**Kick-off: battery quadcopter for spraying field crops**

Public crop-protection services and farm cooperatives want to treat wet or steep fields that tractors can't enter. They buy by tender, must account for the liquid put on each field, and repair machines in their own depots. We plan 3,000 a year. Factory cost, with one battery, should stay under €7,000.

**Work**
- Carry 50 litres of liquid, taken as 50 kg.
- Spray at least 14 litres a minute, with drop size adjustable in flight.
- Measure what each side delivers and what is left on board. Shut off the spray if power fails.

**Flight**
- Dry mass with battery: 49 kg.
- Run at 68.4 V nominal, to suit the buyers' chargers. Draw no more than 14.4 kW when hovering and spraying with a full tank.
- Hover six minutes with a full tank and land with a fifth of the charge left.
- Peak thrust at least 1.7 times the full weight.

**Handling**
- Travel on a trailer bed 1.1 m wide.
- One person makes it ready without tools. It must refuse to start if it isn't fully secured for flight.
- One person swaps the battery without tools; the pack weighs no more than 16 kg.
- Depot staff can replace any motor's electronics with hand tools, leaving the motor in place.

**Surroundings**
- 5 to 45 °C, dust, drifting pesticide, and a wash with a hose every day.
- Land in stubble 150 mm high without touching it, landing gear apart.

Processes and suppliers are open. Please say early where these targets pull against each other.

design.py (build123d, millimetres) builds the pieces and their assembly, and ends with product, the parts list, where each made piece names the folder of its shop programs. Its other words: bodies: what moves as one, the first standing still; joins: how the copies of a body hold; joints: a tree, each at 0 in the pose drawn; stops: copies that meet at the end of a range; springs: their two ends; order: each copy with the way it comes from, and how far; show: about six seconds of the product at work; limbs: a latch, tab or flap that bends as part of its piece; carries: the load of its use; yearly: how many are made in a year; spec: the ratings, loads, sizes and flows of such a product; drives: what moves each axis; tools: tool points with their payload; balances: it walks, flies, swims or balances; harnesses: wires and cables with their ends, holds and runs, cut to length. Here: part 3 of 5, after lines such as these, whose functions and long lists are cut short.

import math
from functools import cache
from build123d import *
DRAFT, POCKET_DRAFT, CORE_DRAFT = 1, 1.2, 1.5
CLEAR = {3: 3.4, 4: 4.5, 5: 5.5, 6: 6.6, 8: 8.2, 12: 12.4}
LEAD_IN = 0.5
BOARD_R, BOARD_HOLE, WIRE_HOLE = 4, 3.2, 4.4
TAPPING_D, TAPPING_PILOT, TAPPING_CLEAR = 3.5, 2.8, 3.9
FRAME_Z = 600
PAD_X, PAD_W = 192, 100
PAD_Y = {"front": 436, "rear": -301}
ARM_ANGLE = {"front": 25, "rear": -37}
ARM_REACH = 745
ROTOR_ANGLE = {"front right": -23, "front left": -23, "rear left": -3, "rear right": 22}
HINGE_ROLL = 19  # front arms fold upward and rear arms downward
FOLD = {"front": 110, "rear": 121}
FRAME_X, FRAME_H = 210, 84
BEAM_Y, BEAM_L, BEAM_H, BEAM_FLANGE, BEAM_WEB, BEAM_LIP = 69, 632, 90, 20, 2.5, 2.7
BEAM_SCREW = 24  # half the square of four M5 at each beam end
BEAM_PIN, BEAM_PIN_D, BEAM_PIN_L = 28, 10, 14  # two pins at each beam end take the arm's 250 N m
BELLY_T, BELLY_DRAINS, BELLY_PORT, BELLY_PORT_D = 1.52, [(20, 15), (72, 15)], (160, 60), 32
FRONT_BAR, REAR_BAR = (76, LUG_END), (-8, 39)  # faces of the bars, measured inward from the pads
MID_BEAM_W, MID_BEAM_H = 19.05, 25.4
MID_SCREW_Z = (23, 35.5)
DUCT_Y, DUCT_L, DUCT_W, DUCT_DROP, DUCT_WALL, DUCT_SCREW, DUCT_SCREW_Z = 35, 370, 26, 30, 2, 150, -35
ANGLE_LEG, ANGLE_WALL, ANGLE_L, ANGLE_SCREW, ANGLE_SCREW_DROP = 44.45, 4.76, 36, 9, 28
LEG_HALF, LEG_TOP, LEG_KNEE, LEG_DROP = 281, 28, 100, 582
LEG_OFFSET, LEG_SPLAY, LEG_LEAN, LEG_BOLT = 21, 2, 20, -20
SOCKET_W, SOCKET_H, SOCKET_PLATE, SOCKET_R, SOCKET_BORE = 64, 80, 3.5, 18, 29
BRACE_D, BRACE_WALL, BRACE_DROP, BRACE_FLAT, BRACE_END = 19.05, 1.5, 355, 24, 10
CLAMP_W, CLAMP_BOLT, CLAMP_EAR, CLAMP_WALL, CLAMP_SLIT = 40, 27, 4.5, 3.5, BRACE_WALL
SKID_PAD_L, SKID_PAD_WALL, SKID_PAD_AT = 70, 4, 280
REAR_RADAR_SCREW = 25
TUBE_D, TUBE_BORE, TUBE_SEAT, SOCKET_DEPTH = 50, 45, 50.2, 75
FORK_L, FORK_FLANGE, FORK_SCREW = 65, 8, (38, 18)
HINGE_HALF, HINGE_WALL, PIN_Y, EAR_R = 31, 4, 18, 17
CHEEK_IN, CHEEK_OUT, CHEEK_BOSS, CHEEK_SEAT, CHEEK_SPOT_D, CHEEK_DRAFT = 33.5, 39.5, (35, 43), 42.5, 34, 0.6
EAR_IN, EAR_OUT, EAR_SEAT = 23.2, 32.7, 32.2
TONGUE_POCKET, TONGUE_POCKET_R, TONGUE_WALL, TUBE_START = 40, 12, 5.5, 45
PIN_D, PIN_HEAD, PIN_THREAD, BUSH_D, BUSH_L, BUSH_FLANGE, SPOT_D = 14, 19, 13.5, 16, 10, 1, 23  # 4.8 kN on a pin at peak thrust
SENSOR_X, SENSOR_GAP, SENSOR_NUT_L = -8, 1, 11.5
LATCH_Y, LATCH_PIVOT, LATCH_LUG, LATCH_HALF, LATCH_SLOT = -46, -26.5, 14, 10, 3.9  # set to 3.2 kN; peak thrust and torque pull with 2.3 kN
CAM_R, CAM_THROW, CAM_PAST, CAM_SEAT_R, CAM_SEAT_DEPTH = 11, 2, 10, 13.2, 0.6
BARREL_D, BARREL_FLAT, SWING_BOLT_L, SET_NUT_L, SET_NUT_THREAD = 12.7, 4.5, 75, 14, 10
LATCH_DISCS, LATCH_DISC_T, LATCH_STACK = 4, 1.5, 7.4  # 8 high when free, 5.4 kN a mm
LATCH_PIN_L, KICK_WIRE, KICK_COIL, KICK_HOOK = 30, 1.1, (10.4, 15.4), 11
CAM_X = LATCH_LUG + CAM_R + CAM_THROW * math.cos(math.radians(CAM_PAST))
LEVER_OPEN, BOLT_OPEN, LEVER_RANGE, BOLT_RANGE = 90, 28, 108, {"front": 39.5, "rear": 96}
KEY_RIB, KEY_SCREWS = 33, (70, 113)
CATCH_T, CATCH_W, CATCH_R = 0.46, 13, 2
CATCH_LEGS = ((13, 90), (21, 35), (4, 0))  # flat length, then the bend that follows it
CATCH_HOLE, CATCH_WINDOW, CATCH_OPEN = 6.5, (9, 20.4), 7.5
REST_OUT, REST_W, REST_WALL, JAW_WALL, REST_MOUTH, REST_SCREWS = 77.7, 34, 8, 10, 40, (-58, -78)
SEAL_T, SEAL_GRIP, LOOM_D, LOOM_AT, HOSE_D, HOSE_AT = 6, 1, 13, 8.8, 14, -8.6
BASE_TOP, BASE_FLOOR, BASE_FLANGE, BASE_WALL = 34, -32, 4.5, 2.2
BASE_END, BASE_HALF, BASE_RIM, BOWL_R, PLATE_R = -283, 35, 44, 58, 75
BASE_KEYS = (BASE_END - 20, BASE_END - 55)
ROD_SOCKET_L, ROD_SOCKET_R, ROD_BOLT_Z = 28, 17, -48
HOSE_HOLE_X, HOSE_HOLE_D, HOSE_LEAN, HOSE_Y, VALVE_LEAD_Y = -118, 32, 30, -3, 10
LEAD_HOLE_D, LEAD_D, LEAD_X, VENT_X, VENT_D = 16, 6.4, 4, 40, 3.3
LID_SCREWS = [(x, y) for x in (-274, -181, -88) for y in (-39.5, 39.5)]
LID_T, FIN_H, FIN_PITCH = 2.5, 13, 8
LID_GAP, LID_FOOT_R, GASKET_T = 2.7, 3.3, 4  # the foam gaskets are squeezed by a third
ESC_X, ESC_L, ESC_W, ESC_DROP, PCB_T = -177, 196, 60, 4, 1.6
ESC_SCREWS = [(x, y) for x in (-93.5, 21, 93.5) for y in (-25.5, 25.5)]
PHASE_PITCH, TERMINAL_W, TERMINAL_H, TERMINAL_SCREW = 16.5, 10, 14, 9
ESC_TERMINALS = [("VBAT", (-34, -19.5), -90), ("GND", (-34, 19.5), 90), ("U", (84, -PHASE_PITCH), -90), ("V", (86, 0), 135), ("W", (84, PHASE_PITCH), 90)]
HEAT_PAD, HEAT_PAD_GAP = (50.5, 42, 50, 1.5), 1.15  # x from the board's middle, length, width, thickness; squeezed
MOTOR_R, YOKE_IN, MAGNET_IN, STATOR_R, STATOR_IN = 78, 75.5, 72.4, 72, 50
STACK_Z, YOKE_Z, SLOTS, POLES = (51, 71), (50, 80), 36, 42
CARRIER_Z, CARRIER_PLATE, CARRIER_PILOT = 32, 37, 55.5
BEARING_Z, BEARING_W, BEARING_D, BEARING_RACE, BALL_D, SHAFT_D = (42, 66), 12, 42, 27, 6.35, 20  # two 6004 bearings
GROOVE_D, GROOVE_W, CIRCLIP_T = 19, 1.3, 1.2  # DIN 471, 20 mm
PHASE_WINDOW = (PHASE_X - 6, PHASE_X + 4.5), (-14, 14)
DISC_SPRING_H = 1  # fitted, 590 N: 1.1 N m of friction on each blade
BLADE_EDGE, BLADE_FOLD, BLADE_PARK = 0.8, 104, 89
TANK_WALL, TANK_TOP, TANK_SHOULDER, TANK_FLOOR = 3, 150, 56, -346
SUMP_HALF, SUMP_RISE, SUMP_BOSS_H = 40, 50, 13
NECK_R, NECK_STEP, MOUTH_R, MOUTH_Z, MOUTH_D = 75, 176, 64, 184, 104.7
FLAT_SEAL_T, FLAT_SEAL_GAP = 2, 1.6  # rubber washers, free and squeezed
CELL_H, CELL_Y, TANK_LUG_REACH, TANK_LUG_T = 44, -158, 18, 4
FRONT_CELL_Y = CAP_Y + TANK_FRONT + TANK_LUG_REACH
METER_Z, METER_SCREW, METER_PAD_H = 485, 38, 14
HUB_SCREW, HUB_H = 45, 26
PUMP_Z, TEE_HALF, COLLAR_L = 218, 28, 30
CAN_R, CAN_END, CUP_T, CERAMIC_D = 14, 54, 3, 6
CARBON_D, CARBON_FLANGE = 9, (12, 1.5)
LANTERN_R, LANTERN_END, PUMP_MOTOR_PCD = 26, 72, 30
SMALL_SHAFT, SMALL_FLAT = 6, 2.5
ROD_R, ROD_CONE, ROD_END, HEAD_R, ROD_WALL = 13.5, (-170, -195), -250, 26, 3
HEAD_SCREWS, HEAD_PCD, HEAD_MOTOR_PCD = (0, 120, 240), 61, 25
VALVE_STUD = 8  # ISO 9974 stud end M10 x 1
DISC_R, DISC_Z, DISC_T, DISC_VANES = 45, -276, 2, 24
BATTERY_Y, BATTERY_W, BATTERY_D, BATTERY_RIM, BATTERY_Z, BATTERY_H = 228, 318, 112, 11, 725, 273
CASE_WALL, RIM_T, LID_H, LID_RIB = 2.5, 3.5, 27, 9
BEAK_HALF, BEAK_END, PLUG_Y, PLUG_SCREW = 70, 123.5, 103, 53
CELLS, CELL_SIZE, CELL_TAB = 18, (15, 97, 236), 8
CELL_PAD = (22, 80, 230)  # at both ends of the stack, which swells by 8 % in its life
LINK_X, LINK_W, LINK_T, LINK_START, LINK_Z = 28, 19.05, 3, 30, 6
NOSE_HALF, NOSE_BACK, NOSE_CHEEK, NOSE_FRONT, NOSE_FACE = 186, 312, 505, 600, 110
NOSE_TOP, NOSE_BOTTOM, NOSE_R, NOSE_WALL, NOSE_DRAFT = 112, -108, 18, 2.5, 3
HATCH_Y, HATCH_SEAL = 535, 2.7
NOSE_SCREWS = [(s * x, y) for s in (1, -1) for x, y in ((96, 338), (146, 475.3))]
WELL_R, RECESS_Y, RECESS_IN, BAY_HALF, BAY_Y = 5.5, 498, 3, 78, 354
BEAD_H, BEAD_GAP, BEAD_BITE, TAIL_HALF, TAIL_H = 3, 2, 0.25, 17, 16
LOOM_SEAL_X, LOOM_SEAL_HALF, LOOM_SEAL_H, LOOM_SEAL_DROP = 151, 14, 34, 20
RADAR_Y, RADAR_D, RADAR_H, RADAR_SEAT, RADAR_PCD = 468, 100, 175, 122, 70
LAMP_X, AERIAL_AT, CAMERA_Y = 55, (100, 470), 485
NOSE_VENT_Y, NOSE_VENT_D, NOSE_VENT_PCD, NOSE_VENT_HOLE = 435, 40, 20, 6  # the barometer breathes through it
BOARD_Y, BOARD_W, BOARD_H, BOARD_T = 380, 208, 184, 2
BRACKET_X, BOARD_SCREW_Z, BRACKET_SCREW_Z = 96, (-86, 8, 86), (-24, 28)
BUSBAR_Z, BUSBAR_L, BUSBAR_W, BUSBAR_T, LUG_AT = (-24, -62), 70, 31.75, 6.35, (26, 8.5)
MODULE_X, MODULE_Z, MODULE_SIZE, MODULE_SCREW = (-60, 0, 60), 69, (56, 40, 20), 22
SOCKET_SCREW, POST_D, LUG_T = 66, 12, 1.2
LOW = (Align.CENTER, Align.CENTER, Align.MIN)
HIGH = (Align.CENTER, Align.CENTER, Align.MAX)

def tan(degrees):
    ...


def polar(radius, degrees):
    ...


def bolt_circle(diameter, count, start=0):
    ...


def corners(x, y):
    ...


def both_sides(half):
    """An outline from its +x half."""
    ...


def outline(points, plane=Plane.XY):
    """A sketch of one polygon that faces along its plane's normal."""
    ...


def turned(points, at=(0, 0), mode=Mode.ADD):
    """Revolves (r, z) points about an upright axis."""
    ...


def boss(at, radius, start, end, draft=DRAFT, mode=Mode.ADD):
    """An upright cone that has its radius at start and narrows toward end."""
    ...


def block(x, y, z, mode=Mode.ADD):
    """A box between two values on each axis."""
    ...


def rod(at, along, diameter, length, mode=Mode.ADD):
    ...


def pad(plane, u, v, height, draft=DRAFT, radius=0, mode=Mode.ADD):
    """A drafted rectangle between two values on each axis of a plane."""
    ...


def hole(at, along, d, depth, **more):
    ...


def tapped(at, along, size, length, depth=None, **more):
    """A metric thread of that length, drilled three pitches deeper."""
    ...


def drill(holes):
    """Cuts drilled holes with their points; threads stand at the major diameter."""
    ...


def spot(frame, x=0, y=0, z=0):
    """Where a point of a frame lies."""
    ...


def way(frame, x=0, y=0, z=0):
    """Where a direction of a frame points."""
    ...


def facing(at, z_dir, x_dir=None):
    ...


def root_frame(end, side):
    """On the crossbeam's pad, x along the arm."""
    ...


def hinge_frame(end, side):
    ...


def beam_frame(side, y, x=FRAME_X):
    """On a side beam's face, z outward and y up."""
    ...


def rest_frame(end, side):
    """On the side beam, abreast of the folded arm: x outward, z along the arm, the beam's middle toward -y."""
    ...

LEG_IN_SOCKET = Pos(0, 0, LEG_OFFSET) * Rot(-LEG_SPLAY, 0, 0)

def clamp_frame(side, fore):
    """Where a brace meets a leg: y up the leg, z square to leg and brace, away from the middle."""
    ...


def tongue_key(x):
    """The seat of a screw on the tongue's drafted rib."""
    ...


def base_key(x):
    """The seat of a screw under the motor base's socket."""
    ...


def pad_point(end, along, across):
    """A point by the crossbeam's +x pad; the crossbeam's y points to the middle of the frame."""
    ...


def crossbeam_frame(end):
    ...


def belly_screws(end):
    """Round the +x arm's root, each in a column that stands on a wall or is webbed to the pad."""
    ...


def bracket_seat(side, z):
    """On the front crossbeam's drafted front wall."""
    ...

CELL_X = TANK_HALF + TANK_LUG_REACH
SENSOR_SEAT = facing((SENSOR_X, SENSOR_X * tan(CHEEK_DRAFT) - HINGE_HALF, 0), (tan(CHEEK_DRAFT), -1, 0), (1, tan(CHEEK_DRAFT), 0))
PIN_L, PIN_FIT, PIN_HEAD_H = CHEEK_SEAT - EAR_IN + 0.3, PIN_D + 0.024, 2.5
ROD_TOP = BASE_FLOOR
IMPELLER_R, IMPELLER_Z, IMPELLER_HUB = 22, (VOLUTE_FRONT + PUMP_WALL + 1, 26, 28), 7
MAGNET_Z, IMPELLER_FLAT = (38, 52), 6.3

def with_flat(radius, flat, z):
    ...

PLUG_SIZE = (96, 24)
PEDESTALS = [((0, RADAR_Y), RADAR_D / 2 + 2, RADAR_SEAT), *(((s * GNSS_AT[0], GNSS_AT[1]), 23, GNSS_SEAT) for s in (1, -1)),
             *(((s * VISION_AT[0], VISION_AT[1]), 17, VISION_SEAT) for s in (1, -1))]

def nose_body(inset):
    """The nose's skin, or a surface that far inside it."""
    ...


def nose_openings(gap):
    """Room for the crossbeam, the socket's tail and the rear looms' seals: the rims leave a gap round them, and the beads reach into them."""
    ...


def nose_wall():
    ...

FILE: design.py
def nose_rim(side, gap):
    """The upper (1) or lower (-1) half of the wall, ending that far from all that it closes on."""
    with BuildPart() as half:
        add(nose_wall())
        block((-300, 300), (0, HATCH_Y), (side * gap, side * 300), Mode.INTERSECT)
        add(nose_openings(gap), mode=Mode.SUBTRACT)
    return half.part


def make_nose_bead(side):
    """Foamed in place along the whole rim of the shell or the tray; it stands as fitted, squeezed by a third."""
    with BuildPart() as bead:
        add(nose_openings(BEAD_GAP))
        block((-300, 300), (0, NOSE_FRONT), (-BEAD_GAP, BEAD_GAP))
        add(nose_rim(side, -BEAD_BITE), mode=Mode.INTERSECT)
    return bead.part


LOOM_SEAL = both_sides([(LOOM_SEAL_HALF - LOOM_SEAL_H * tan(NOSE_DRAFT), LOOM_SEAL_DROP - LOOM_SEAL_H), (LOOM_SEAL_HALF, LOOM_SEAL_DROP)])


def make_loom_seal():
    """Bonded under the front crossbeam; it grips a rear arm's loom, and the tray closes on it."""
    with BuildPart() as seal:
        extrude(outline(LOOM_SEAL), SEAL_T)
        Hole((LOOM_D - SEAL_GRIP) / 2)
    return seal.part


def screw_well(at, seat, mouth):
    """A tube from the skin to the crossbeam, for an M4 screw."""
    out = math.copysign(1, mouth)
    with BuildPart() as tube:
        boss(at, WELL_R + 2, seat, mouth, -DRAFT)
        add(nose_body(NOSE_WALL / 2), mode=Mode.INTERSECT)
    add(tube.part)
    boss(at, WELL_R, seat + out * NOSE_WALL, mouth + out, -DRAFT, Mode.SUBTRACT)
    rod((*at, seat), (0, 0, out), CLEAR[4], 5, Mode.SUBTRACT)


def nose_half(side):
    with BuildPart() as half:
        add(nose_rim(side, BEAD_GAP))
        for at in NOSE_SCREWS:
            screw_well(at, side * FRAME_H / 2, NOSE_TOP if side > 0 else NOSE_BOTTOM)
    return half.part


def make_nose_shell():
    with BuildPart() as shell:
        add(nose_half(1))
        for at, radius, seat in PEDESTALS:
            rod((*at, seat), (0, 0, -1), 24 if radius > RADAR_D / 2 else CLEAR[12], 4, Mode.SUBTRACT)
        for x, y in bolt_circle(RADAR_PCD, 4, 45):
            rod((x, RADAR_Y + y, RADAR_SEAT), (0, 0, -1), CLEAR[4], 4, Mode.SUBTRACT)
    return shell.part


def make_nose_tray():
    with BuildPart() as tray:
        add(nose_half(-1))
        for at in ((0, CAMERA_Y), *both_sides([AERIAL_AT])):
            rod((*at, NOSE_BOTTOM), (0, 0, 1), CLEAR[12], 4, Mode.SUBTRACT)
        for x, y in bolt_circle(NOSE_VENT_PCD, 6):
            rod((x, NOSE_VENT_Y + y, NOSE_BOTTOM), (0, 0, 1), NOSE_VENT_HOLE, 4, Mode.SUBTRACT)
    return tray.part


HATCH_SEAT = PAD_Y["front"] - pad_point("front", 0, -PAD_W / 2)[1] - (FRAME_H / 2 - WELL_R - 2) * tan(DRAFT)
HATCH_SCREW_X = NOSE_SCREWS[1][0]
LAMP_SEAT = NOSE_FRONT + 3


def hatch_cone(x, radius, start, end, draft, mode=Mode.ADD):
    with Locations(Plane((x, start, 0), z_dir=(0, end - start, 0))):
        Cone(radius, radius + abs(end - start) * tan(draft), abs(end - start), align=LOW, mode=mode)


def hatch_body(inset):
    with BuildPart() as body:
        add(nose_body(inset))
        for x in (LAMP_X, -LAMP_X):
            hatch_cone(x, 25 - inset, LAMP_SEAT - inset, NOSE_FRONT - 15, 10)
        split(bisect_by=Plane.XZ.offset(-HATCH_Y - HATCH_SEAL), keep=Keep.BOTTOM)
    return body.part


def make_nose_hatch():
    with BuildPart() as hatch:
        add(hatch_body(0))
        add(hatch_body(NOSE_WALL), mode=Mode.SUBTRACT)
        for x in (HATCH_SCREW_X, -HATCH_SCREW_X):
            with BuildPart():
                hatch_cone(x, WELL_R + 2, HATCH_SEAT, NOSE_FRONT, DRAFT)
                add(nose_body(NOSE_WALL / 2), mode=Mode.INTERSECT)
            hatch_cone(x, WELL_R, HATCH_SEAT + NOSE_WALL, NOSE_FRONT, DRAFT, Mode.SUBTRACT)
            rod((x, HATCH_SEAT, 0), (0, 1, 0), CLEAR[4], 5, Mode.SUBTRACT)
        for x in (LAMP_X, -LAMP_X):
            rod((x, LAMP_SEAT, 0), (0, -1, 0), CLEAR[12], 5, Mode.SUBTRACT)
    return hatch.part


def make_hatch_gasket():
    seam = Plane.XZ.offset(-HATCH_Y - HATCH_SEAL / 2)
    rims = [seam.to_local_coords(section(nose_body(inset), seam)) for inset in (0, 5)]
    with BuildPart() as gasket:
        with BuildSketch():
            add(rims[0])
            add(rims[1], mode=Mode.SUBTRACT)
        extrude(amount=GASKET_T, dir=(0, 0, 1))
    return gasket.part


BOARD_FRAME = facing((0, BOARD_Y, FRAME_Z), (0, 1, 0), (-1, 0, 0))
BRACKET_T, BRACKET_WALL = 3, Plane((BOARD_FRAME.inverse() * bracket_seat(0, 0)).position, (1, 0, 0), (0, tan(DRAFT), 1))


def make_board_bracket():
    """Stands upright on the crossbeam's drafted wall; z = 0 is the board's back."""
    half = BOARD_H / 2
    with BuildPart() as bracket:
        pad(Plane.XY, (-8, 8), (-half, half), -30, DRAFT, 4)
        split(bisect_by=BRACKET_WALL)
        with BuildPart(mode=Mode.SUBTRACT):
            pad(Plane.XY, (-5.5, 5.5), (4 - half, half - 4), -30, DRAFT, 1)
            split(bisect_by=BRACKET_WALL.offset(BRACKET_T))
            for y in BOARD_SCREW_Z:
                boss((0, y), 3, 0, -30, -0.55, Mode.SUBTRACT)
        for y in BOARD_SCREW_Z:
            boss((0, y), 1.15, 0, -17, 0.5, Mode.SUBTRACT)
        with Locations(*((0, y) for y in BRACKET_SCREW_Z)):
            Hole(CLEAR[4] / 2)
    return bracket.part


BOARD_SCREWS = [(x, y) for x in (BRACKET_X, -BRACKET_X) for y in BOARD_SCREW_Z]
MODULE_SCREWS = [(x + s * MODULE_SCREW, MODULE_Z) for x in MODULE_X for s in (1, -1)]
MODULES = ("Radio module", "Avionics module", "Spray module")
# Reference, JST family, pins and the place of pin 1; the board's x points to the aircraft's left
MAIN_SOCKETS = {"front right rotor": ("J3", "PH", 4, (-80, -22)), "front left rotor": ("J4", "PH", 4, (74, -22)),
                "rear right rotor": ("J5", "PH", 4, (-80, -82)), "rear left rotor": ("J6", "PH", 4, (74, -82)),
                "front right lock": ("J7", "PH", 3, (-80, 20)), "front left lock": ("J8", "PH", 3, (76, 20)),
                "rear right lock": ("J9", "PH", 3, (-62, -84)), "rear left lock": ("J10", "PH", 3, (58, -84)),
                "radar": ("J11", "XH", 4, (-4, 36)), "camera": ("J12", "PH", 4, (-3, 20)),
                "right vision": ("J13", "PH", 4, (-80, 36)), "left vision": ("J14", "PH", 4, (74, 36)),
                "right spotlight": ("J15", "PH", 2, (-46, 20)), "left spotlight": ("J16", "PH", 2, (44, 20)),
                "payload": ("J17", "VH", 5, (-8, -85)), "battery": ("J18", "PH", 4, (40, -86))}
LUG_HOLE, POST_HOLE = 6, POST_D + 0.4
LUG_SCREWS = [(x, z + y) for z in BUSBAR_Z for x, y in corners(*LUG_AT)]


def make_main_board():
    with BuildPart() as board:
        with BuildSketch():
            RectangleRounded(BOARD_W, BOARD_H, BOARD_R)
            with Locations(*BOARD_SCREWS, *MODULE_SCREWS):
                Circle(BOARD_HOLE / 2, mode=Mode.SUBTRACT)
            with Locations(*LUG_SCREWS):
                Circle(LUG_HOLE / 2, mode=Mode.SUBTRACT)
            with Locations(*((0, z) for z in BUSBAR_Z)):
                Circle(POST_HOLE / 2, mode=Mode.SUBTRACT)
        extrude(amount=BOARD_T)
    return board.part


BUSBAR_HOLES = [hole((0, 0, BUSBAR_T), (0, 0, -1), CLEAR[6], BUSBAR_T + 1), *(tapped((x, y, BUSBAR_T), (0, 0, -1), 5, BUSBAR_T + 2) for x, y in corners(*LUG_AT))]


def make_busbar():
    with BuildPart() as bar:
        Box(BUSBAR_L, BUSBAR_W, BUSBAR_T, align=LOW)
        drill(BUSBAR_HOLES)
    return bar.part


# ---------------------------------------------------------------- standard parts

CAP_HEAD = {3: (5.5, 2.5), 4: (7, 3), 5: (8.5, 4), 6: (10, 5), 8: (13, 6)}
BUTTON_HEAD = {3: (5.7, 2), 4: (7.6, 2.5), 5: (9.5, 3)}
WASHER_M8, WASHER_M6 = (8.4, 17, 3), (6.4, 20, 1.5)
LOCKNUT = {4: (7, 3.2, 5), 5: (8, 4.7, 6.2), 8: (13, 6.8, 9.2)}


def hexagon(across_flats, z, mode=Mode.ADD):
    with BuildSketch(Plane.XY.offset(z[0])) as sketch:
        RegularPolygon(across_flats / 2, 6, major_radius=False)
    extrude(sketch.sketch, z[1] - z[0], mode=mode)


def shank(d, length):
    return [(0, -length), (0.38 * d, -length), (d / 2, 0.12 * d - length), (d / 2, 0)]


def make_cap_screw(d, length):
    head, key = CAP_HEAD[d]
    with BuildPart() as screw:
        turned([*shank(d, length), (head / 2, 0), (head / 2, 0.9 * d), (0.45 * head, d), (0, d)])
        hexagon(key, (0.45 * d, d), Mode.SUBTRACT)
    return screw.part


def make_button_screw(d, length):
    head, key = BUTTON_HEAD[d]
    with BuildPart() as screw:
        turned([*shank(d, length), (head / 2, 0), (head / 2, 0.1 * d), (0.44 * head, 0.3 * d), (0.62 * key, 0.55 * d), (0, 0.55 * d)])
        hexagon(key, (0.2 * d, d), Mode.SUBTRACT)
    return screw.part


def make_tapping_screw(d, length):
    with BuildPart() as screw:
        turned([(0, -length), (0.1 * d, -length), (d / 2, 0.8 * d - length), (d / 2, 0), (0.95 * d, 0), (0.95 * d, 0.48 * d), (0.64 * d, 0.83 * d), (0, 0.83 * d)])
        hexagon(0.7 * d, (0.4 * d, d), Mode.SUBTRACT)
    return screw.part


def make_set_screw(d, length):
    with BuildPart() as screw:
        turned([*shank(d, length), (0, 0)])
        hexagon(d / 2, (-0.4 * d, 0), Mode.SUBTRACT)
    return screw.part


def make_locknut(d):
    flats, body, height = LOCKNUT[d]
    with BuildPart() as nut:
        hexagon(flats, (0, body))
        boss((0, 0), 0.47 * flats, body, height, 20)
        Hole(d / 2)
    return nut.part


def make_stud_nut():
    with BuildPart() as nut:
        hexagon(18, (0, 6))
        Hole(STUD_D / 2)
    return nut.part


def make_ring(bore, outside, height):
    """A washer, sleeve, gasket, magnet or bearing ring."""
    with BuildPart() as ring:
        Cylinder(outside / 2, height, align=LOW)
        Hole(bore / 2)
    return ring.part


def make_grooved_pin(d, length):
    with BuildPart() as pin:
        Cylinder(d / 2 + 0.005, length, align=LOW)
        chamfer(pin.edges().filter_by(GeomType.CIRCLE), 0.6)
    return pin.part


def make_latch_springs():
    """Disc springs in series keep the latch's pull above the flight load through 0.17 of wear."""
    each = LATCH_STACK / LATCH_DISCS
    rise = each - LATCH_DISC_T
    with BuildPart() as stack:
        for k in range(LATCH_DISCS):
            section = [(3.2, 0), (3.7, 0), (7, rise), (7, each), (6.5, each), (3.2, LATCH_DISC_T)]
            turned([(r, k * each + (each - z if k % 2 else z)) for r, z in section])
    return stack.part


KICK_R = 3 + KICK_WIRE / 2 + 0.1
KICK_TIPS = (12, -LATCH_Y - HINGE_HALF - KICK_WIRE / 2, KICK_COIL[1] - KICK_WIRE), (KICK_HOOK, KICK_R - 0.1, 0)


def make_kick_spring():
    """Throws the swing bolt out of its slot, and off the lock sensor, unless the shut lever clamps it there."""
    low, high = KICK_COIL
    heel, knee = Vector(*polar(KICK_R, -27), KICK_TIPS[0][2]), Vector(*KICK_TIPS[1][:2], low + KICK_WIRE)
    with BuildPart() as spring:
        add(Pos(0, 0, low) * make_ring(2 * KICK_R - KICK_WIRE, 2 * KICK_R + KICK_WIRE + 0.1, high - low))
        leg = Vector(KICK_TIPS[0]) - heel
        rod(heel + leg.normalized(), leg, KICK_WIRE, leg.length - 1)
        with BuildLine() as hook:
            FilletPolyline((1, knee.Y, knee.Z), knee, (knee.X, knee.Y, -3), radius=1.5)
        with BuildSketch(Plane((1, knee.Y, knee.Z), z_dir=(1, 0, 0))):
            Circle(KICK_WIRE / 2)
        sweep(path=hook.wire())
    return spring.part


def make_sensor_nut():
    """Locks the sensor, and stands proud of it as the swing bolt's inward stop."""
    with BuildPart() as nut:
        hexagon(12, (0, SENSOR_NUT_L))
        Hole(4)
    return nut.part


def make_terminal():
    """Soldered to the controller board; a key reaches its screw from the side while the lid is held up."""
    with BuildPart() as terminal:
        Box(TERMINAL_W, TERMINAL_W, TERMINAL_H, align=LOW)
        Cylinder(WIRE_HOLE / 2 - 0.05, PCB_T, align=HIGH)
        rod((-TERMINAL_W / 2, 0, TERMINAL_SCREW), (1, 0, 0), 5, TERMINAL_W, Mode.SUBTRACT)
    return terminal.part


def make_disc_spring():
    with BuildPart() as spring:
        turned([(6.1, 0), (6.6, 0), (12.5, DISC_SPRING_H - 0.7), (12.5, DISC_SPRING_H), (12, DISC_SPRING_H), (6.1, 0.7)])
    return spring.part


def make_circlip():
    with BuildPart() as clip:
        add(make_ring(GROOVE_D, 25, CIRCLIP_T))
        block((0, 20), (-1.5, 1.5), (0, 2), Mode.SUBTRACT)
    return clip.part


def make_o_ring():
    with BuildPart() as ring:
        Torus(31, 1)
    return ring.part


def make_hinge_bush():
    with BuildPart() as bush:
        bore, outside = PIN_D / 2 + 0.04, BUSH_D / 2 + 0.02
        turned([(bore, BUSH_FLANGE - BUSH_L), (outside, BUSH_FLANGE - BUSH_L), (outside, 0), (11, 0), (11, BUSH_FLANGE), (bore, BUSH_FLANGE)])
    return bush.part


SPACER_FLANGE = 0.8


def make_brace_spacer():
    """Keeps the radar's screws from crushing the brace."""
    with BuildPart() as spacer:
        turned([(2.1, -BRACE_D), (3.2, -BRACE_D), (3.2, 0), (5, 0), (5, SPACER_FLANGE), (2.1, SPACER_FLANGE)])
    return spacer.part


def make_swing_bolt():
    with BuildPart() as bolt:
        Cylinder(7, 7)
        rod((0, 0, 0), (1, 0, 0), 6, SWING_BOLT_L)
        Hole(3.04)
    return bolt.part


def make_setting_nut():
    """A hex key reaches it while the lever is open."""
    with BuildPart() as nut:
        Cylinder(5, SET_NUT_L, align=LOW)
        Hole(3)
        hexagon(6.1, (SET_NUT_THREAD, SET_NUT_L), Mode.SUBTRACT)
    return nut.part


HOSE_WAY = Vector(tan(HOSE_LEAN), 0, -1).normalized()


def ball_row(play, mode):
    with Locations((0, 0, BEARING_W / 2)):
        Torus((BEARING_D + SHAFT_D) / 4, BALL_D / 2 + play, mode=mode)


def make_bearing_outer_ring():
    """With its seals and its row of balls."""
    with BuildPart() as ring:
        add(make_ring(BEARING_RACE + 0.04, BEARING_D, BEARING_W))
        ball_row(0, Mode.ADD)
    return ring.part


def make_bearing_inner_ring():
    with BuildPart() as ring:
        add(make_ring(SHAFT_D, BEARING_RACE, BEARING_W))
        ball_row(0.02, Mode.SUBTRACT)
    return ring.part


def make_grommet(hole_d, *passages, wall=BASE_WALL):
    """Its membrane closes on each hose or lead; a passage is its place, its way and its diameter."""
    r = hole_d / 2
    with BuildPart() as grommet:
        turned([(0, -1.5), (r + 1, -1.5), (r + 1, 0), (r + 0.2, 0), (r + 0.2, wall), (r + 0.8, wall), (r - 0.5, wall + 1.5), (0, wall + 1.5)])
        for at, along, d in passages:
            rod(Vector(*at, wall / 2) - Vector(along) * 10, along, d - 0.3, 20, Mode.SUBTRACT)
    return grommet.part


def make_vent_membrane(diameter):
    with BuildPart() as membrane:
        Cylinder(diameter / 2, 0.3, align=LOW)
    return membrane.part


# ---------------------------------------------------------------- bought units

STUD_D, STUD_L = 12, 12
TUBE_L = ARM_REACH + BASE_END - FORK_L - TUBE_START
SENSOR_L = 22

def make_arm_tube(side):
    """Roll-wrapped carbon-epoxy, bought cut and drilled for its four key screws."""
    with BuildPart() as tube:
        rod((0, 0, 0), (1, 0, 0), TUBE_D, TUBE_L)
        rod((0, 0, 0), (1, 0, 0), TUBE_BORE, TUBE_L, Mode.SUBTRACT)
        across = Vector(0, *polar(1, -side * HINGE_ROLL))
        for x in KEY_SCREWS:
            rod(Vector(x - TUBE_START, 0, 0) - across * TUBE_D, across, 5.6, 2 * TUBE_D, Mode.SUBTRACT)
        for x in BASE_KEYS:
            rod((TUBE_L + x - BASE_END, 0, 0), (0, 0, -1), 5.6, TUBE_D, Mode.SUBTRACT)
    return tube.part


def make_lock_sensor():
    """It senses the swing bolt, which lies before it only while the latch is shut on the spread arm."""
    with BuildPart() as sensor:
        Cylinder(4, SENSOR_L, align=HIGH)
    return sensor.part


def make_stator():
    low, high = STACK_Z
    with BuildPart() as stator:
        with BuildSketch(Plane.XY.offset(low)):
            Circle(STATOR_IN + 5)
            with PolarLocations(STATOR_IN + 12, SLOTS):
                Rectangle(18, 4.5)
            with PolarLocations(STATOR_R - 1, SLOTS):
                Rectangle(1.6, 10)
            Circle(STATOR_IN, mode=Mode.SUBTRACT)
        extrude(amount=high - low)
        with Locations((0, 0, (low + high) / 2)), PolarLocations(STATOR_IN + 12.5, SLOTS):
            Box(14, 8.8, high - low + 9)
        # The leads' potted foot is bonded into the carrier's window, and seals it
        for height, draft in ((low - 4 - CARRIER_PLATE, 0), (BASE_TOP - CARRIER_PLATE, 3)):
            pad(Plane.XY.offset(CARRIER_PLATE), *((a + 0.1, b - 0.1) for a, b in PHASE_WINDOW), height, draft, 3.9)
    return stator.part


def make_magnet_ring():
    with BuildPart() as magnets:
        with BuildSketch(Plane.XY.offset(STACK_Z[0])):
            Circle(YOKE_IN - 0.03)
            Circle(MAGNET_IN, mode=Mode.SUBTRACT)
            with PolarLocations(MAGNET_IN, POLES):
                Rectangle(4.6, 1.5, mode=Mode.SUBTRACT)
        extrude(amount=STACK_Z[1] - STACK_Z[0])
    return magnets.part


def make_heat_pad():
    with BuildPart() as heat_pad:
        Box(*HEAT_PAD[1:], align=LOW)
    return heat_pad.part


PUMP_MOTOR, HEAD_MOTOR = (42, 46, PUMP_MOTOR_PCD), (42, 54, HEAD_MOTOR_PCD)
PUMP_SHAFT, HEAD_SHAFT = 11.5, ROD_END - DISC_Z - DISC_T


def make_small_motor(diameter, length, pcd):
    """A sealed brushless motor with its driver inside; the shaft leaves the face at z = 0."""
    with BuildPart() as motor:
        Cylinder(diameter / 2, length, align=HIGH)
        chamfer(motor.edges().group_by(Axis.Z)[0], 3)
        Cylinder(8, 2, align=LOW)
        rod((0, 0, 2), (0, 0, -1), SMALL_SHAFT + 0.04, 32, Mode.SUBTRACT)
        for at in bolt_circle(pcd, 2, 90):
            rod(at, (0, 0, -1), 3, 7, Mode.SUBTRACT)
    return motor.part


def make_small_rotor(length):
    with BuildPart() as rotor:
        rod((0, 0, -30), (0, 0, 1), SMALL_SHAFT - 0.02, 30 + length)
        block((SMALL_FLAT, 4), (-4, 4), (length - 9, length), Mode.SUBTRACT)
        rod((0, 0, length), (0, 0, -1), 3, 8, Mode.SUBTRACT)
    return rotor.part


def make_impeller_magnet():
    length = MAGNET_Z[1] - MAGNET_Z[0]
    with BuildPart() as magnet:
        Cylinder(CAN_R - 1, length, align=LOW)
        extrude(with_flat(IMPELLER_HUB, IMPELLER_FLAT, 0), length, mode=Mode.SUBTRACT)
    return magnet.part


def make_carbon_bush():
    """The impeller's bearing, which bears running dry; its flange takes the thrust against the pin's head."""
    bore, r, (flange, thickness), seat = CERAMIC_D / 2 + 0.03, CARBON_D / 2 + 0.04, CARBON_FLANGE, IMPELLER_Z[1]
    with BuildPart() as bush:
        turned([(bore, seat - thickness), (flange / 2, seat - thickness), (flange / 2, seat), (r, seat), (r, CAN_END - 0.8), (r - LEAD_IN, CAN_END - 0.3), (bore, CAN_END - 0.3)])
    return bush.part


def make_ceramic_pin():
    """Pressed in hot, so that the cup's plastic flows into its two grooves."""
    r, head = CERAMIC_D / 2, IMPELLER_Z[1] - CARBON_FLANGE[1] - 0.3
    with BuildPart() as pin:
        turned([(0, head - 2.5), (5.5, head - 2.5), (5.5, head), (r, head), (r, CAN_END + 5.5), (r - 0.5, CAN_END + 6), (0, CAN_END + 6)])
        for z in (1.5, 3.7):
            add(Pos(0, 0, CAN_END + z) * make_ring(CERAMIC_D - 0.4, CERAMIC_D + 1, 0.6), mode=Mode.SUBTRACT)
    return pin.part


TEE_RISE, TEE_DROP, TEE_ROOF, TEE_STUD, STRAINER_THREAD = FRAME_Z + TANK_FLOOR - SUMP_BOSS_H - FLAT_SEAL_GAP - PUMP_Z, 22, 14, 13, 9


def make_tee():
    """A swivel stud above, a port for each pump, and the strainer's chamber, open below."""
    with BuildPart() as tee:
        turned([(0, -TEE_DROP), (18.5, -TEE_DROP), (18.5, TEE_ROOF + 2.5), (10, TEE_ROOF + 2.5), (10, TEE_RISE + TEE_STUD), (0, TEE_RISE + TEE_STUD)])
        hexagon(30, (TEE_ROOF + 2.5, TEE_RISE))
        for d, mode in ((30, Mode.ADD), (20, Mode.SUBTRACT)):
            rod((-TEE_HALF, 0, 0), (1, 0, 0), d, 2 * TEE_HALF, mode)
        rod((0, 0, TEE_ROOF), (0, 0, -1), 30, TEE_ROOF + TEE_DROP, Mode.SUBTRACT)
        Hole(7.5)
    return tee.part


def make_pump_collar():
    with BuildPart() as collar:
        Cylinder(13, COLLAR_L, align=HIGH)
        with Locations((0, 0, -COLLAR_L)), PolarLocations(13, 12):
            Box(7, 3, 9, align=LOW)
        rod((0, 0, 11), (0, 0, -1), 20, COLLAR_L + 22)
        Hole(7)
    return collar.part


ELBOW_Z, ELBOW_L = 10, 28


def make_elbow():
    with BuildPart() as elbow:
        Cylinder(8, ELBOW_Z + 8, align=LOW)
        Cylinder(6, 9, align=HIGH)
        rod((0, 0, ELBOW_Z), (1, 0, 0), 13, ELBOW_L)
        rod((ELBOW_L, 0, ELBOW_Z), (-1, 0, 0), 19, 12)
        rod((0, 0, -9), (0, 0, 1), 8.5, ELBOW_Z + 14, Mode.SUBTRACT)
        rod((0, 0, ELBOW_Z), (1, 0, 0), 8, ELBOW_L, Mode.SUBTRACT)
    return elbow.part


def make_outlet_strainer():
    """Screws into the tee from below; the liquid passes outward through it, and the dirt comes out with it."""
    with BuildPart() as strainer:
        turned([(0, 0), (15, 0), (15, STRAINER_THREAD), (11, STRAINER_THREAD), (11, TEE_DROP + TEE_ROOF), (10, TEE_DROP + TEE_ROOF), (10, 1), (0, 1)])
        hexagon(36, (-8, 0))
        with Locations((0, 0, TEE_DROP)), PolarLocations(10.5, 14):
            Box(4, 3, 22, mode=Mode.SUBTRACT)
    return strainer.part


PROBE_L = 14


def make_level_probe():
    with BuildPart() as probe:
        add(make_stud_unit([(10.5, 0), (10.5, 2), (6, 2), (6, PROBE_L), (0, PROBE_L)]))
        hexagon(17, (2, 8))
        Cylinder(4, SUMP_BOSS_H + 18, align=HIGH)
    return probe.part


def make_filler_strainer():
    r = MOUTH_D / 2 - 0.4
    with BuildPart() as strainer:
        turned([(0, -70), (r - 10, -70), (r, 0), (MOUTH_R, 0), (MOUTH_R, 1), (r - 1, 1), (r - 11, -69), (0, -69)])
        with Locations((0, 0, -38)), PolarLocations(r - 6, 24):
            Box(14, 4, 50, mode=Mode.SUBTRACT)
    return strainer.part


VALVE_H, VALVE_R = 58, 13


def make_valve():
    """The coil lies round the passage, so that the valve turns in beside the rod."""
    with BuildPart() as valve:
        turned([(0, -VALVE_STUD), (5, -VALVE_STUD), (5, 7), (VALVE_R, 7), (VALVE_R, 36), (7, 38), (7, 46), (9.5, 46), (9.5, VALVE_H), (0, VALVE_H)])
        hexagon(17, (0, 7))
        Hole(3.2)
    return valve.part


METER_PORT, METER_SOCKET = (16, 48, 14), (32, -20, 16)


def make_flow_meter():
    x, y, z = METER_PORT
    with BuildPart() as meter:
        pad(Plane.XY, (-32, 32), (-32, 32), 28, 0, 6)
        block((-METER_SCREW - 6, METER_SCREW + 6), (-6, 6), (0, 3))
        for side in (1, -1):
            rod((side * x, -y, z), (0, 1, 0), 19, 2 * y)
            rod((side * x, -y, z), (0, 1, 0), 8, 2 * y, Mode.SUBTRACT)
            rod((side * METER_SCREW, 0, 0), (0, 0, 1), TAPPING_CLEAR, 3, Mode.SUBTRACT)
    return meter.part


HUB_PORTS = [(x, -9) for x in (-66, -22, 0, 22, 66)] + [(x, 9) for x in (-66, -22, 22, 66)]
HUB_PLUGS = ["M8 4", "M12 4", "M8 3", "M12 4", "M8 4", "M8 4", "M8 4", "M8 4", "M12 power 5"]  # M12 where the battery's voltage passes


def make_spray_hub():
    with BuildPart() as hub:
        pad(Plane.XY, (-78, 78), (-19, 19), HUB_H - 4, 0, 5)
        for at, plug in zip(HUB_PORTS, HUB_PLUGS):
            rod(at, (0, 0, 1), 14 if "M12" in plug else 10, HUB_H)
        for x in (HUB_SCREW, -HUB_SCREW):
            rod((x, 0, 0), (0, 0, 1), CLEAR[4], HUB_H, Mode.SUBTRACT)
            rod((x, 0, 4), (0, 0, 1), 10, HUB_H, Mode.SUBTRACT)
    return hub.part


def make_load_cell():
    with BuildPart() as cell:
        Box(32, 14, CELL_H, align=LOW)
        block((-8, 20), (-8, 8), (10.5, 13), Mode.SUBTRACT)
        block((-20, 8), (-8, 8), (CELL_H - 13, CELL_H - 10.5), Mode.SUBTRACT)
        rod((0, -8, CELL_H / 2), (0, 1, 0), 11, 16, Mode.SUBTRACT)
        rod((0, 0, 0), (0, 0, 1), 6, 11, Mode.SUBTRACT)
        rod((0, 0, CELL_H), (0, 0, -1), 6, 11, Mode.SUBTRACT)
    return cell.part


def make_stud_unit(profile):
    """A round unit on an M12 stud, through which its lead leaves."""
    with BuildPart() as unit:
        turned([(0, -STUD_L), (STUD_D / 2, -STUD_L), (STUD_D / 2, 0), *profile])
    return unit.part


GNSS_SHAPE = [(21, 0), (20, 30), (17, 33), (0, 33)]
AERIAL_SHAPE = [(9, 0), (9, 14), (6, 18), (5, 108), (0, 110)]
LAMP_SHAPE = [(22, 0), (22, 14), (19, 16), (18, 13), (8, 16), (0, 16.5)]
BUTTON_SHAPE = [(9, 0), (8, 2), (5.5, 2), (5.5, 3.5), (0, 4)]
VENT_SHAPE = [(24, 0), (22, 22), (18, 26), (0, 26)]


def make_vision_camera():
    with BuildPart() as camera:
        add(make_stud_unit([(16, 0), (16, 18), (11, 26), (0, 28)]))
        rod((0, 0, 12), (0, 1, 0), 17, 20)
    return camera.part


CAMERA_DROP = 34


def make_camera_yoke():
    with BuildPart() as yoke:
        add(make_stud_unit([(12, 0), (12, 4), (0, 4)]))
        block((-32, 32), (-13, 13), (0, CAMERA_DROP))
        rod((-32, 0, CAMERA_DROP), (1, 0, 0), 26, 64)
        block((-20, 20), (-14, 14), (8, 60), Mode.SUBTRACT)
        rod((-26, 0, CAMERA_DROP), (1, 0, 0), 8.06, 52, Mode.SUBTRACT)
    return yoke.part


def make_camera_head():
    with BuildPart() as head:
        rod((-19.9, 0, 0), (1, 0, 0), 38, 39.8)
        rod((-25, 0, 0), (1, 0, 0), 8, 50)
        rod((0, 0, 0), (0, 1, 0), 20, 23)
    return head.part


def make_front_radar():
    r = RADAR_D / 2
    with BuildPart() as radar:
        turned([(0, 0), (r, 0), (r - 2, RADAR_H - 26), (r - 3, RADAR_H - 25), (r - 2, RADAR_H - 24), (r - 2.5, RADAR_H), (0, RADAR_H)])
        fillet(radar.edges().group_by(Axis.Z)[-1], 12)
        for at in bolt_circle(RADAR_PCD, 4, 45):
            rod(at, (0, 0, 1), 4, 10, Mode.SUBTRACT)
    return radar.part


def make_rear_radar():
    """Hangs by its ear on the rear brace."""
    with BuildPart() as radar:
        block((-58, 58), (-54, -22), (-8, 36))
        fillet(radar.edges(), 8)
        block((-REAR_RADAR_SCREW - 8, REAR_RADAR_SCREW + 8), (-24, 6), (BRACE_D / 2, BRACE_D / 2 + 7))
        for x in (REAR_RADAR_SCREW, -REAR_RADAR_SCREW):
            rod((x, 0, 0), (0, 0, 1), 4, 20, Mode.SUBTRACT)
    return radar.part


LAMP_NIPPLE = ROD_TOP + 5


def make_arm_lamp():
    lip = BASE_FLOOR - ROD_SOCKET_L
    with BuildPart() as lamp:
        turned([(0, ROD_TOP - 2), (ROD_R - ROD_WALL, ROD_TOP - 2), (ROD_R - ROD_WALL, ROD_TOP),
                (ROD_R, ROD_TOP), (ROD_R, lip), (ROD_SOCKET_R, lip), (ROD_SOCKET_R - 1, lip - 8), (9, lip - 14), (0, lip - 16)])
        boss((LEAD_X, 0), LEAD_D / 2, ROD_TOP - 2, LAMP_NIPPLE, 0)
        rod((0, -20, ROD_BOLT_Z), (0, 1, 0), CLEAR[5], 40, Mode.SUBTRACT)
    return lamp.part


def make_cell():
    with BuildPart() as cell:
        Box(*CELL_SIZE, align=LOW)
        chamfer(cell.edges().filter_by(Axis.Z), 2)
        with Locations((0, 24, CELL_SIZE[2]), (0, -24, CELL_SIZE[2])):
            Box(1, 28, CELL_TAB, align=LOW)
    return cell.part


def make_cell_pad():
    with BuildPart() as cell_pad:
        Box(*CELL_PAD, align=LOW)
    return cell_pad.part


BMS_Z = CASE_WALL - BATTERY_H + CELL_SIZE[2] + CELL_TAB


def make_battery_manager():
    with BuildPart() as manager:
        block((-150, 150), (-44, 44), (BMS_Z, BMS_Z + 2.5))
        block((-70, 70), (-38, 16), (BMS_Z, BMS_Z + 12))
        for x in (LINK_X, -LINK_X):
            rod((x, LINK_START, BMS_Z), (0, 0, 1), 16, LINK_Z - BMS_Z)
            rod((x, LINK_START, LINK_Z), (0, 0, -1), 5, 13, Mode.SUBTRACT)
    return manager.part


PLUG_DROP, CONTACT_H = 33, 18
CONTACTS = [7 * k - 38.5 for k in range(12)]
SIGNAL_PINS, SIGNAL_H = corners(44, 4), 12  # they meet last and part first
TAIL_END = BUSBAR_Z[1] - FRAME_H / 2 - 12


def make_battery_plug():
    with BuildPart() as plug:
        Box(*PLUG_SIZE, PLUG_DROP, align=HIGH)
        block((-PLUG_SCREW - 4, PLUG_SCREW + 4), (-12, 12), (0, LINK_Z))
        with Locations(*((x, 0, -PLUG_DROP) for x in CONTACTS)):
            Box(2.04, 14, CONTACT_H + 1, align=LOW, mode=Mode.SUBTRACT)
        with Locations(*((x, y, -PLUG_DROP) for x, y in SIGNAL_PINS)):
            Cylinder(1.02, SIGNAL_H + 1, align=LOW, mode=Mode.SUBTRACT)
        for side in (1, -1):
            rod((side * LINK_X, 0, LINK_Z), (0, 0, -1), 5, 13, Mode.SUBTRACT)
            rod((side * PLUG_SCREW, -4, 0), (0, 0, 1), 3, LINK_Z, Mode.SUBTRACT)
    return plug.part


def make_battery_socket():
    """Twelve blades and four signal pins; its tail reaches behind the board with two posts for the busbars."""
    top, board = BATTERY_Z - PLUG_DROP - FRAME_Z - FRAME_H / 2 - 0.5, BOARD_Y - BATTERY_Y - PLUG_Y
    with BuildPart() as socket:
        pad(Plane.XY, (-56, 56), (-15, 15), top, 0, 5)
        pad(Plane.XY, (-SOCKET_SCREW - 6, SOCKET_SCREW + 6), (-9, 9), 4, 0, 5)
        with Locations(*((x, 0, top) for x in CONTACTS)):
            Box(2, 13, CONTACT_H, align=LOW)
        with Locations(*((x, y, top) for x, y in SIGNAL_PINS)):
            Cylinder(1, SIGNAL_H, align=LOW)
        block((-TAIL_HALF, TAIL_HALF), (0, board - 1.5), (0, TAIL_H))
        block((-TAIL_HALF, TAIL_HALF), (board - 18, board - 1.5), (TAIL_END, TAIL_H))
        for z in BUSBAR_Z:
            rod((0, board + BOARD_T, z - FRAME_H / 2), (0, -1, 0), POST_D, 14)
            rod((0, board + BOARD_T, z - FRAME_H / 2), (0, -1, 0), 6, 14, Mode.SUBTRACT)
        with Locations((SOCKET_SCREW, 0), (-SOCKET_SCREW, 0)):
            Hole(CLEAR[4] / 2)
    return socket.part


def make_module():
    """A sealed, finned case that plugs onto the main board."""
    with BuildPart() as module:
        Box(*MODULE_SIZE, align=LOW)
        fillet(module.edges().filter_by(Axis.Z), 4)
        with Locations((0, 10, MODULE_SIZE[2])), GridLocations(6, 0, 8, 1):
            Box(3, 24, 8, mode=Mode.SUBTRACT)
        for x in (MODULE_SCREW, -MODULE_SCREW):
            rod((x, 0, 0), (0, 0, 1), 3, 8, Mode.SUBTRACT)
    return module.part


# ---------------------------------------------------------------- where each copy stands, and in which order

places, bodies, joins, joints, drives, stops, limbs, springs, order = {}, {"frame": []}, [], [], [], [], [], [], []
UP, DOWN, FLIP = (0, 0, 1), (0, 0, -1), Rot(180, 0, 0)


def put(steps, piece, at, body="frame", come=UP, travel=25):
    """Places a copy, which comes from its own direction come; returns its name."""
    places.setdefault(piece, []).append(at)
    name = f"{piece}-{len(places[piece])}"
    bodies.setdefault(body, []).append(name)
    steps.append({"put": [name], **({"from": way(at, *come), "travel": travel} if steps else {})})
    return name


def with_last(steps, piece, at, body="frame"):
    """Places a copy in the step before."""
    name = put([], piece, at, body)
    steps[-1]["put"].append(name)
    return name


def fasten(steps, piece, frame, points, body="frame", travel=25):
    """Like screws or nuts on one face, in one step."""
    first, *others = (frame * Pos(*at) for at in points)
    return [put(steps, piece, first, body, travel=travel), *(with_last(steps, piece, at, body) for at in others)]


def put_group(steps, name, group, come, travel):
    steps += [{"group": name, "steps": group}, {"put": ["@" + name], "from": come, "travel": travel}]


def hinge(name, on, frame, axis=UP, **more):
    joints.append({"name": name, "type": "hinge", "on": on, "moves": name, "at": frame.position, "axis": way(frame, *axis), **more})


def put_on_stud(steps, piece, at, wall, body="frame"):
    name = put(steps, piece, at, body)
    put(steps, "Stud nut", at * Pos(0, 0, -wall) * FLIP, body, travel=12)
    return name


def build_frame():
    put(order, "Right side beam", Pos(FRAME_X, BEAM_Y, FRAME_Z))
    for end in PAD_Y:
        steps = []
        casting = put(steps, f"{end.title()} crossbeam", crossbeam_frame(end))
        joins.append([put(steps, f"{end.title()} belly plate", crossbeam_frame(end) * Pos(0, 0, -FRAME_H / 2), come=DOWN), casting, "glue"])
        fasten(steps, "Button screw M4x10", crossbeam_frame(end) * Pos(0, 0, -FRAME_H / 2) * Rot(0, 180, 0), both_sides(belly_screws(end)))
        put_group(order, f"{end} crossbeam", steps, (-1, 0, 0), 25)
    for at in both_sides([BELLY_PORT]):
        joins.append([put(order, "Loom grommet", crossbeam_frame("rear") * Pos(*at, -FRAME_H / 2), come=DOWN), "Rear belly plate-1", "snap"])
    put(order, "Middle beam", Pos(0, FRONT_CELL_Y, FRAME_Z + FRAME_H / 2), come=(-1, 0, 0))
    put(order, "Left side beam", Pos(-FRAME_X, BEAM_Y, FRAME_Z), come=(-1, 0, 0))
    for side in (1, -1):
        sockets = []
        for y in (LEG_HALF, -LEG_HALF):
            seat = beam_frame(side, BEAM_Y + y)
            pins = fasten(order, "Beam pin", seat * Pos(0, 0, -BEAM_PIN_L), [(0, BEAM_PIN), (0, -BEAM_PIN)])
            joins.extend([pin, "Front crossbeam-1" if y > 0 else "Rear crossbeam-1", "press"] for pin in pins)
            sockets.append((put(order, "Leg socket", seat), seat))
            fasten(order, "Screw M5x14", seat * Pos(0, 0, SOCKET_PLATE), corners(BEAM_SCREW, BEAM_SCREW))
        fasten(order, "Screw M5x14", beam_frame(side, FRONT_CELL_Y), [(0, z) for z in MID_SCREW_Z])
        plane = beam_frame(side, BEAM_Y) * LEG_IN_SOCKET
        leg = put(order, "Landing frame", plane, come=(0, -1, 0), travel=80)
        for socket, seat in sockets:
            put(order, "Screw M5x40", seat * LEG_IN_SOCKET * Pos(0, LEG_BOLT, SOCKET_R + 1), travel=45)
        for x in (SKID_PAD_AT, -SKID_PAD_AT):
            joins.append([put(order, "Skid pad", plane * Pos(x, -LEG_DROP, 0) * Rot(0, 90, 0), come=(0, -1, 0)), leg, "glue"])
        duct = beam_frame(side, DUCT_Y)
        put(order, "Cable duct", duct, travel=35)
        fasten(order, "Screw M4x12", duct * Pos(0, DUCT_SCREW_Z, DUCT_WALL), both_sides([(DUCT_SCREW, 0)]))
        fasten(order, "Locknut M4", duct * Pos(0, DUCT_SCREW_Z, -BEAM_WEB) * FLIP, both_sides([(DUCT_SCREW, 0)]))
        bracket = facing((side * FRAME_X, CELL_Y, FRAME_Z + FRAME_H / 2), (0, side, 0), (side, 0, 0))
        put(order, "Cell bracket", bracket, come=(1, 0, 0))
        bolts, web = [(ANGLE_SCREW, 0), (-ANGLE_SCREW, 0)], beam_frame(side, CELL_Y) * Pos(0, FRAME_H / 2 - ANGLE_SCREW_DROP, 0)
        fasten(order, "Screw M5x14", web * Pos(0, 0, ANGLE_WALL), bolts)
        fasten(order, "Locknut M5", web * Pos(0, 0, -BEAM_WEB) * FLIP, bolts)
    for fore in (1, -1):
        frames = [clamp_frame(side, fore) * Rot(0, 0, 180 * (side != fore)) for side in (1, -1)]
        for k, frame in enumerate(frames):
            joins.append([put(order, "Leg clamp", frame * Rot(0, 180, 0)), f"Landing frame-{k + 1}", "clamp"])
        inner = spot(frames[0], CLAMP_BOLT)
        put(order, "Brace", facing((0, inner.Y, inner.Z), way(frames[0], z=1), (-fore, 0, 0)))
        for k, frame in enumerate(frames):
            joins.append([put(order, "Leg clamp", frame), f"Landing frame-{k + 1}", "clamp"])
            for turn in (0, 180):
                put(order, "Clamp screw", frame * Rot(0, turn, 0) * Pos(CLAMP_BOLT, 0, CLAMP_EAR))
    put(order, "Rear radar", places["Brace"][1])
    for piece, height in (("Brace spacer", 0), ("Screw M4x25", SPACER_FLANGE)):
        fasten(order, piece, places["Brace"][1] * FLIP * Pos(0, 0, BRACE_D / 2 + height), both_sides([(REAR_RADAR_SCREW, 0)]), travel=30)
    for x, y, turn, screw, grip in ((CELL_X, CELL_Y, 90, "Screw M6x12", ANGLE_WALL), (-CELL_X, CELL_Y, 90, "Screw M6x12", ANGLE_WALL),
                                    (0, FRONT_CELL_Y, 180, "Screw M6x35", MID_BEAM_H)):
        cell = Pos(x, y, FRAME_Z + FRAME_H / 2) * Rot(0, 0, turn)
        put(order, "Load cell", cell)
        put(order, screw, cell * FLIP * Pos(0, 0, grip), travel=grip + 12)
    hub = crossbeam_frame("rear") * Pos(0, sum(REAR_BAR) / 2, -FRAME_H / 2) * FLIP
    put(order, "Spray hub", hub)
    fasten(order, "Screw M4x12", hub * Pos(0, 0, 4), [(HUB_SCREW, 0), (-HUB_SCREW, 0)], travel=35)


def motor_frame(end, side):
    return root_frame(end, side) * Pos(ARM_REACH, 0, 0)


def rotor_frame(name, end, side):
    return Pos(motor_frame(end, side).position) * Rot(0, 0, ROTOR_ANGLE[name])


def seal_frames(end, side):
    """The arm's two cable seals: z along the arm, y toward the loom's hole."""
    joint = hinge_frame(end, side)
    upright = math.copysign(1, way(joint, z=1).Z)
    return joint * facing((-SEAL_T / 2 - FORK_L, 0, 0), (1, 0, 0), (0, -upright, 0)), motor_frame(end, side) * facing((BASE_END + 0.5, 0, 0), (1, 0, 0), (0, 1, 0))


def parked(name, end, side):
    """The rotor stands across its arm, and both blades lie back along it."""
    heading = ARM_ANGLE[end] if side > 0 else 180 - ARM_ANGLE[end]
    heading -= side * 9 * (end == "front")  # past the nose and the battery
    return {f"{name} rotor": (heading + 90 - ROTOR_ANGLE[name]) % 360, f"{name} blade 1": BLADE_PARK, f"{name} blade 2": -BLADE_PARK}


def build_arm(name, end, side):
    arm, bolt, lever = f"{name} arm", f"{name} latch bolt", f"{name} latch lever"
    joint, base, seal = hinge_frame(end, side), motor_frame(end, side), f"{end.title()} cable seal"
    fork = put(order, "Hinge fork", joint, come=(1, 0, 0))
    fasten(order, "Screw M6x16", joint * Plane.YZ.offset(FORK_FLANGE - FORK_L).location, corners(*FORK_SCREW))
    put(order, "Lock sensor", joint * SENSOR_SEAT * Pos(0, 0, -LATCH_Y - 3 - SENSOR_GAP - HINGE_HALF), come=DOWN)
    put(order, "Sensor nut", joint * SENSOR_SEAT * Rot(0, 0, 90))
    joins.append([put(order, seal, seal_frames(end, side)[0], travel=85), fork, "glue"])
    rest = put(order, "Arm rest", rest_frame(end, side), come=(1, 0, 0))
    foot, bolts = rest_frame(end, side) * Plane.YZ.location, [(y, 0) for y in REST_SCREWS]
    fasten(order, "Screw M5x20", foot * Pos(0, 0, REST_WALL), bolts)
    fasten(order, "Locknut M5", foot * Pos(0, 0, -BEAM_WEB) * FLIP, bolts)

    steps = []
    tube = put(steps, "Right arm tube" if side > 0 else "Left arm tube", root_frame(end, side) * Pos(FORK_L + TUBE_START, 0, 0), arm)
    tongue = put(steps, "Hinge tongue", joint, arm, (-1, 0, 0), SOCKET_DEPTH + 5)
    housing = put(steps, "Motor base", base, arm, (1, 0, 0), SOCKET_DEPTH + 5)
    joins.extend([[tongue, tube, "glue"], [housing, tube, "glue"], [put(steps, seal, seal_frames(end, side)[1], arm), housing, "glue"]])
    steps[-1]["path"] = [way(base, 1) * 20, (0, 0, 60)]
    for x in BASE_KEYS:
        put(steps, "Button screw M5x8", base * base_key(x), arm)
    put(steps, "Button screw M5x8", joint * tongue_key(KEY_SCREWS[0]), arm)
    catch = put(steps, "Latch catch", joint * tongue_key(KEY_SCREWS[1]) * Rot(90, 0, 0), arm, (0, 1, 0))
    put(steps, "Button screw M5x8", joint * tongue_key(KEY_SCREWS[1]) * Pos(0, 0, CATCH_T), arm)
    ears = [joint * Pos(0, PIN_Y, 0), joint * Pos(0, PIN_Y, 0) * FLIP]
    for ear in ears:
        joins.append([put(steps, "Hinge bush", ear * Pos(0, 0, EAR_SEAT), arm), tongue, "press"])
    put_group(order, arm, steps, way(joint, 1), 40)
    for ear in ears:
        joins.append([put(order, "Hinge pin", ear * Pos(0, 0, CHEEK_SEAT - PIN_L), come=DOWN, travel=30), fork, "press"])
        order[-1]["path"] = [way(ear, z=-1) * (PIN_L + PIN_THREAD + 1), way(joint, y=1) * 25]
        put(order, "Washer M8", ear * Pos(0, 0, CHEEK_SEAT))
        put(order, "Locknut M8", ear * Pos(0, 0, CHEEK_SEAT + WASHER_M8[2]))

    steps, pivot, cam = [], joint * Pos(LATCH_PIVOT, LATCH_Y, 0), joint * Pos(CAM_X, LATCH_Y, 0)
    handle = put(steps, "Latch lever", cam, lever)
    put(steps, "Latch barrel", cam, bolt, travel=30)
    put(steps, "Latch springs", cam * Plane.YZ.offset(BARREL_FLAT).location, bolt, (-1, 0, 0))
    put(steps, "Setting nut", cam * Plane.YZ.offset(BARREL_FLAT + LATCH_STACK).location, bolt, (1, 0, 0))
    put(steps, "Swing bolt", pivot, bolt, (-1, 0, 0), 30)
    put_group(order, f"{name} latch", steps, way(joint, y=-1), 30)
    order[-1]["path"] = [way(joint, 1) * (CAM_SEAT_DEPTH + 0.1), way(joint, y=-1) * 30]
    joins.append([put(order, "Latch pin", pivot * Pos(0, 0, -LATCH_HALF), travel=50), fork, "press"])
    springs.append({"copy": put(order, "Kick spring", pivot, travel=30), "from": ["frame", spot(pivot, *KICK_TIPS[0])], "to": [bolt, spot(pivot, *KICK_TIPS[1])]})
    leaf, root = f"{name} latch catch", (CATCH_LEGS[0][0] - CATCH_HOLE + CATCH_R + CATCH_T / 2, CATCH_R + CATCH_T)
    limbs.append({"name": leaf, "of": catch, "box": [(0, root[1], -CATCH_W), (20, 30, CATCH_W)], "at": spot(places["Latch catch"][-1], *root),
                  "axis": way(joint, z=1), "range": [0, CATCH_OPEN]})
    unlatched = {leaf: CATCH_OPEN, lever: LEVER_OPEN}
    hinge(bolt, "frame", pivot, DOWN, range=[0, BOLT_RANGE[end]], after=unlatched, holds_by=[handle, tongue])
    hinge(lever, bolt, cam, DOWN, range=[0, LEVER_RANGE], after={leaf: CATCH_OPEN}, holds_by=[catch, handle])
    hinge(arm, "frame", ears[0], range=[0, FOLD[end]], after={**parked(name, end, side), **unlatched, bolt: BOLT_OPEN}, holds_by=[handle, tongue])
    stops.extend([{"joint": arm, "at": 0, "between": [tongue, fork]}, {"joint": arm, "at": FOLD[end], "between": [tube, rest]},
                  {"joint": lever, "at": 0, "between": [handle, tongue]}])


def build_controller(name, end, side):
    arm, base = f"{name} arm", motor_frame(end, side)
    steps, lid = [], base * Pos(ESC_X, 0, BASE_TOP + LID_GAP)
    board = lid * Pos(0, 0, -ESC_DROP) * FLIP
    cover = put(steps, "Controller lid", lid, arm)
    joins.append([put(steps, "Heat pad", board * Pos(HEAT_PAD[0], 0, -HEAT_PAD_GAP), arm), cover, "glue"])
    joins.append([put(steps, "Lid gasket", base * Pos(0, 0, BASE_TOP + LID_GAP - GASKET_T), arm, DOWN), cover, "glue"])
    card = put(steps, "Controller board", board, arm)
    for _, at, heading in ESC_TERMINALS:
        terminal = board * Pos(*at, PCB_T) * Rot(0, 0, heading)
        joins.append([put(steps, "Terminal", terminal, arm), card, "solder"])
        # Each goes in again through its lead's ring lug, with the lid held over the arm
        put(steps, "Lug screw", terminal * facing((TERMINAL_W / 2 + LUG_T, 0, TERMINAL_SCREW), (1, 0, 0)), arm, travel=8)
    fasten(steps, "Button screw M3x6", board * Pos(0, 0, PCB_T), ESC_SCREWS, arm)
    put_group(order, f"{name} controller", steps, UP, 40)
    order[-1]["path"] = [(0, 0, 9), way(base, -1) * 3.6, (0, 0, 28), way(base, -1) * 8, (0, 0, 60)]
    fasten(order, "Button screw M4x10", base * Pos(0, 0, BASE_TOP + LID_GAP + LID_T), LID_SCREWS, arm)
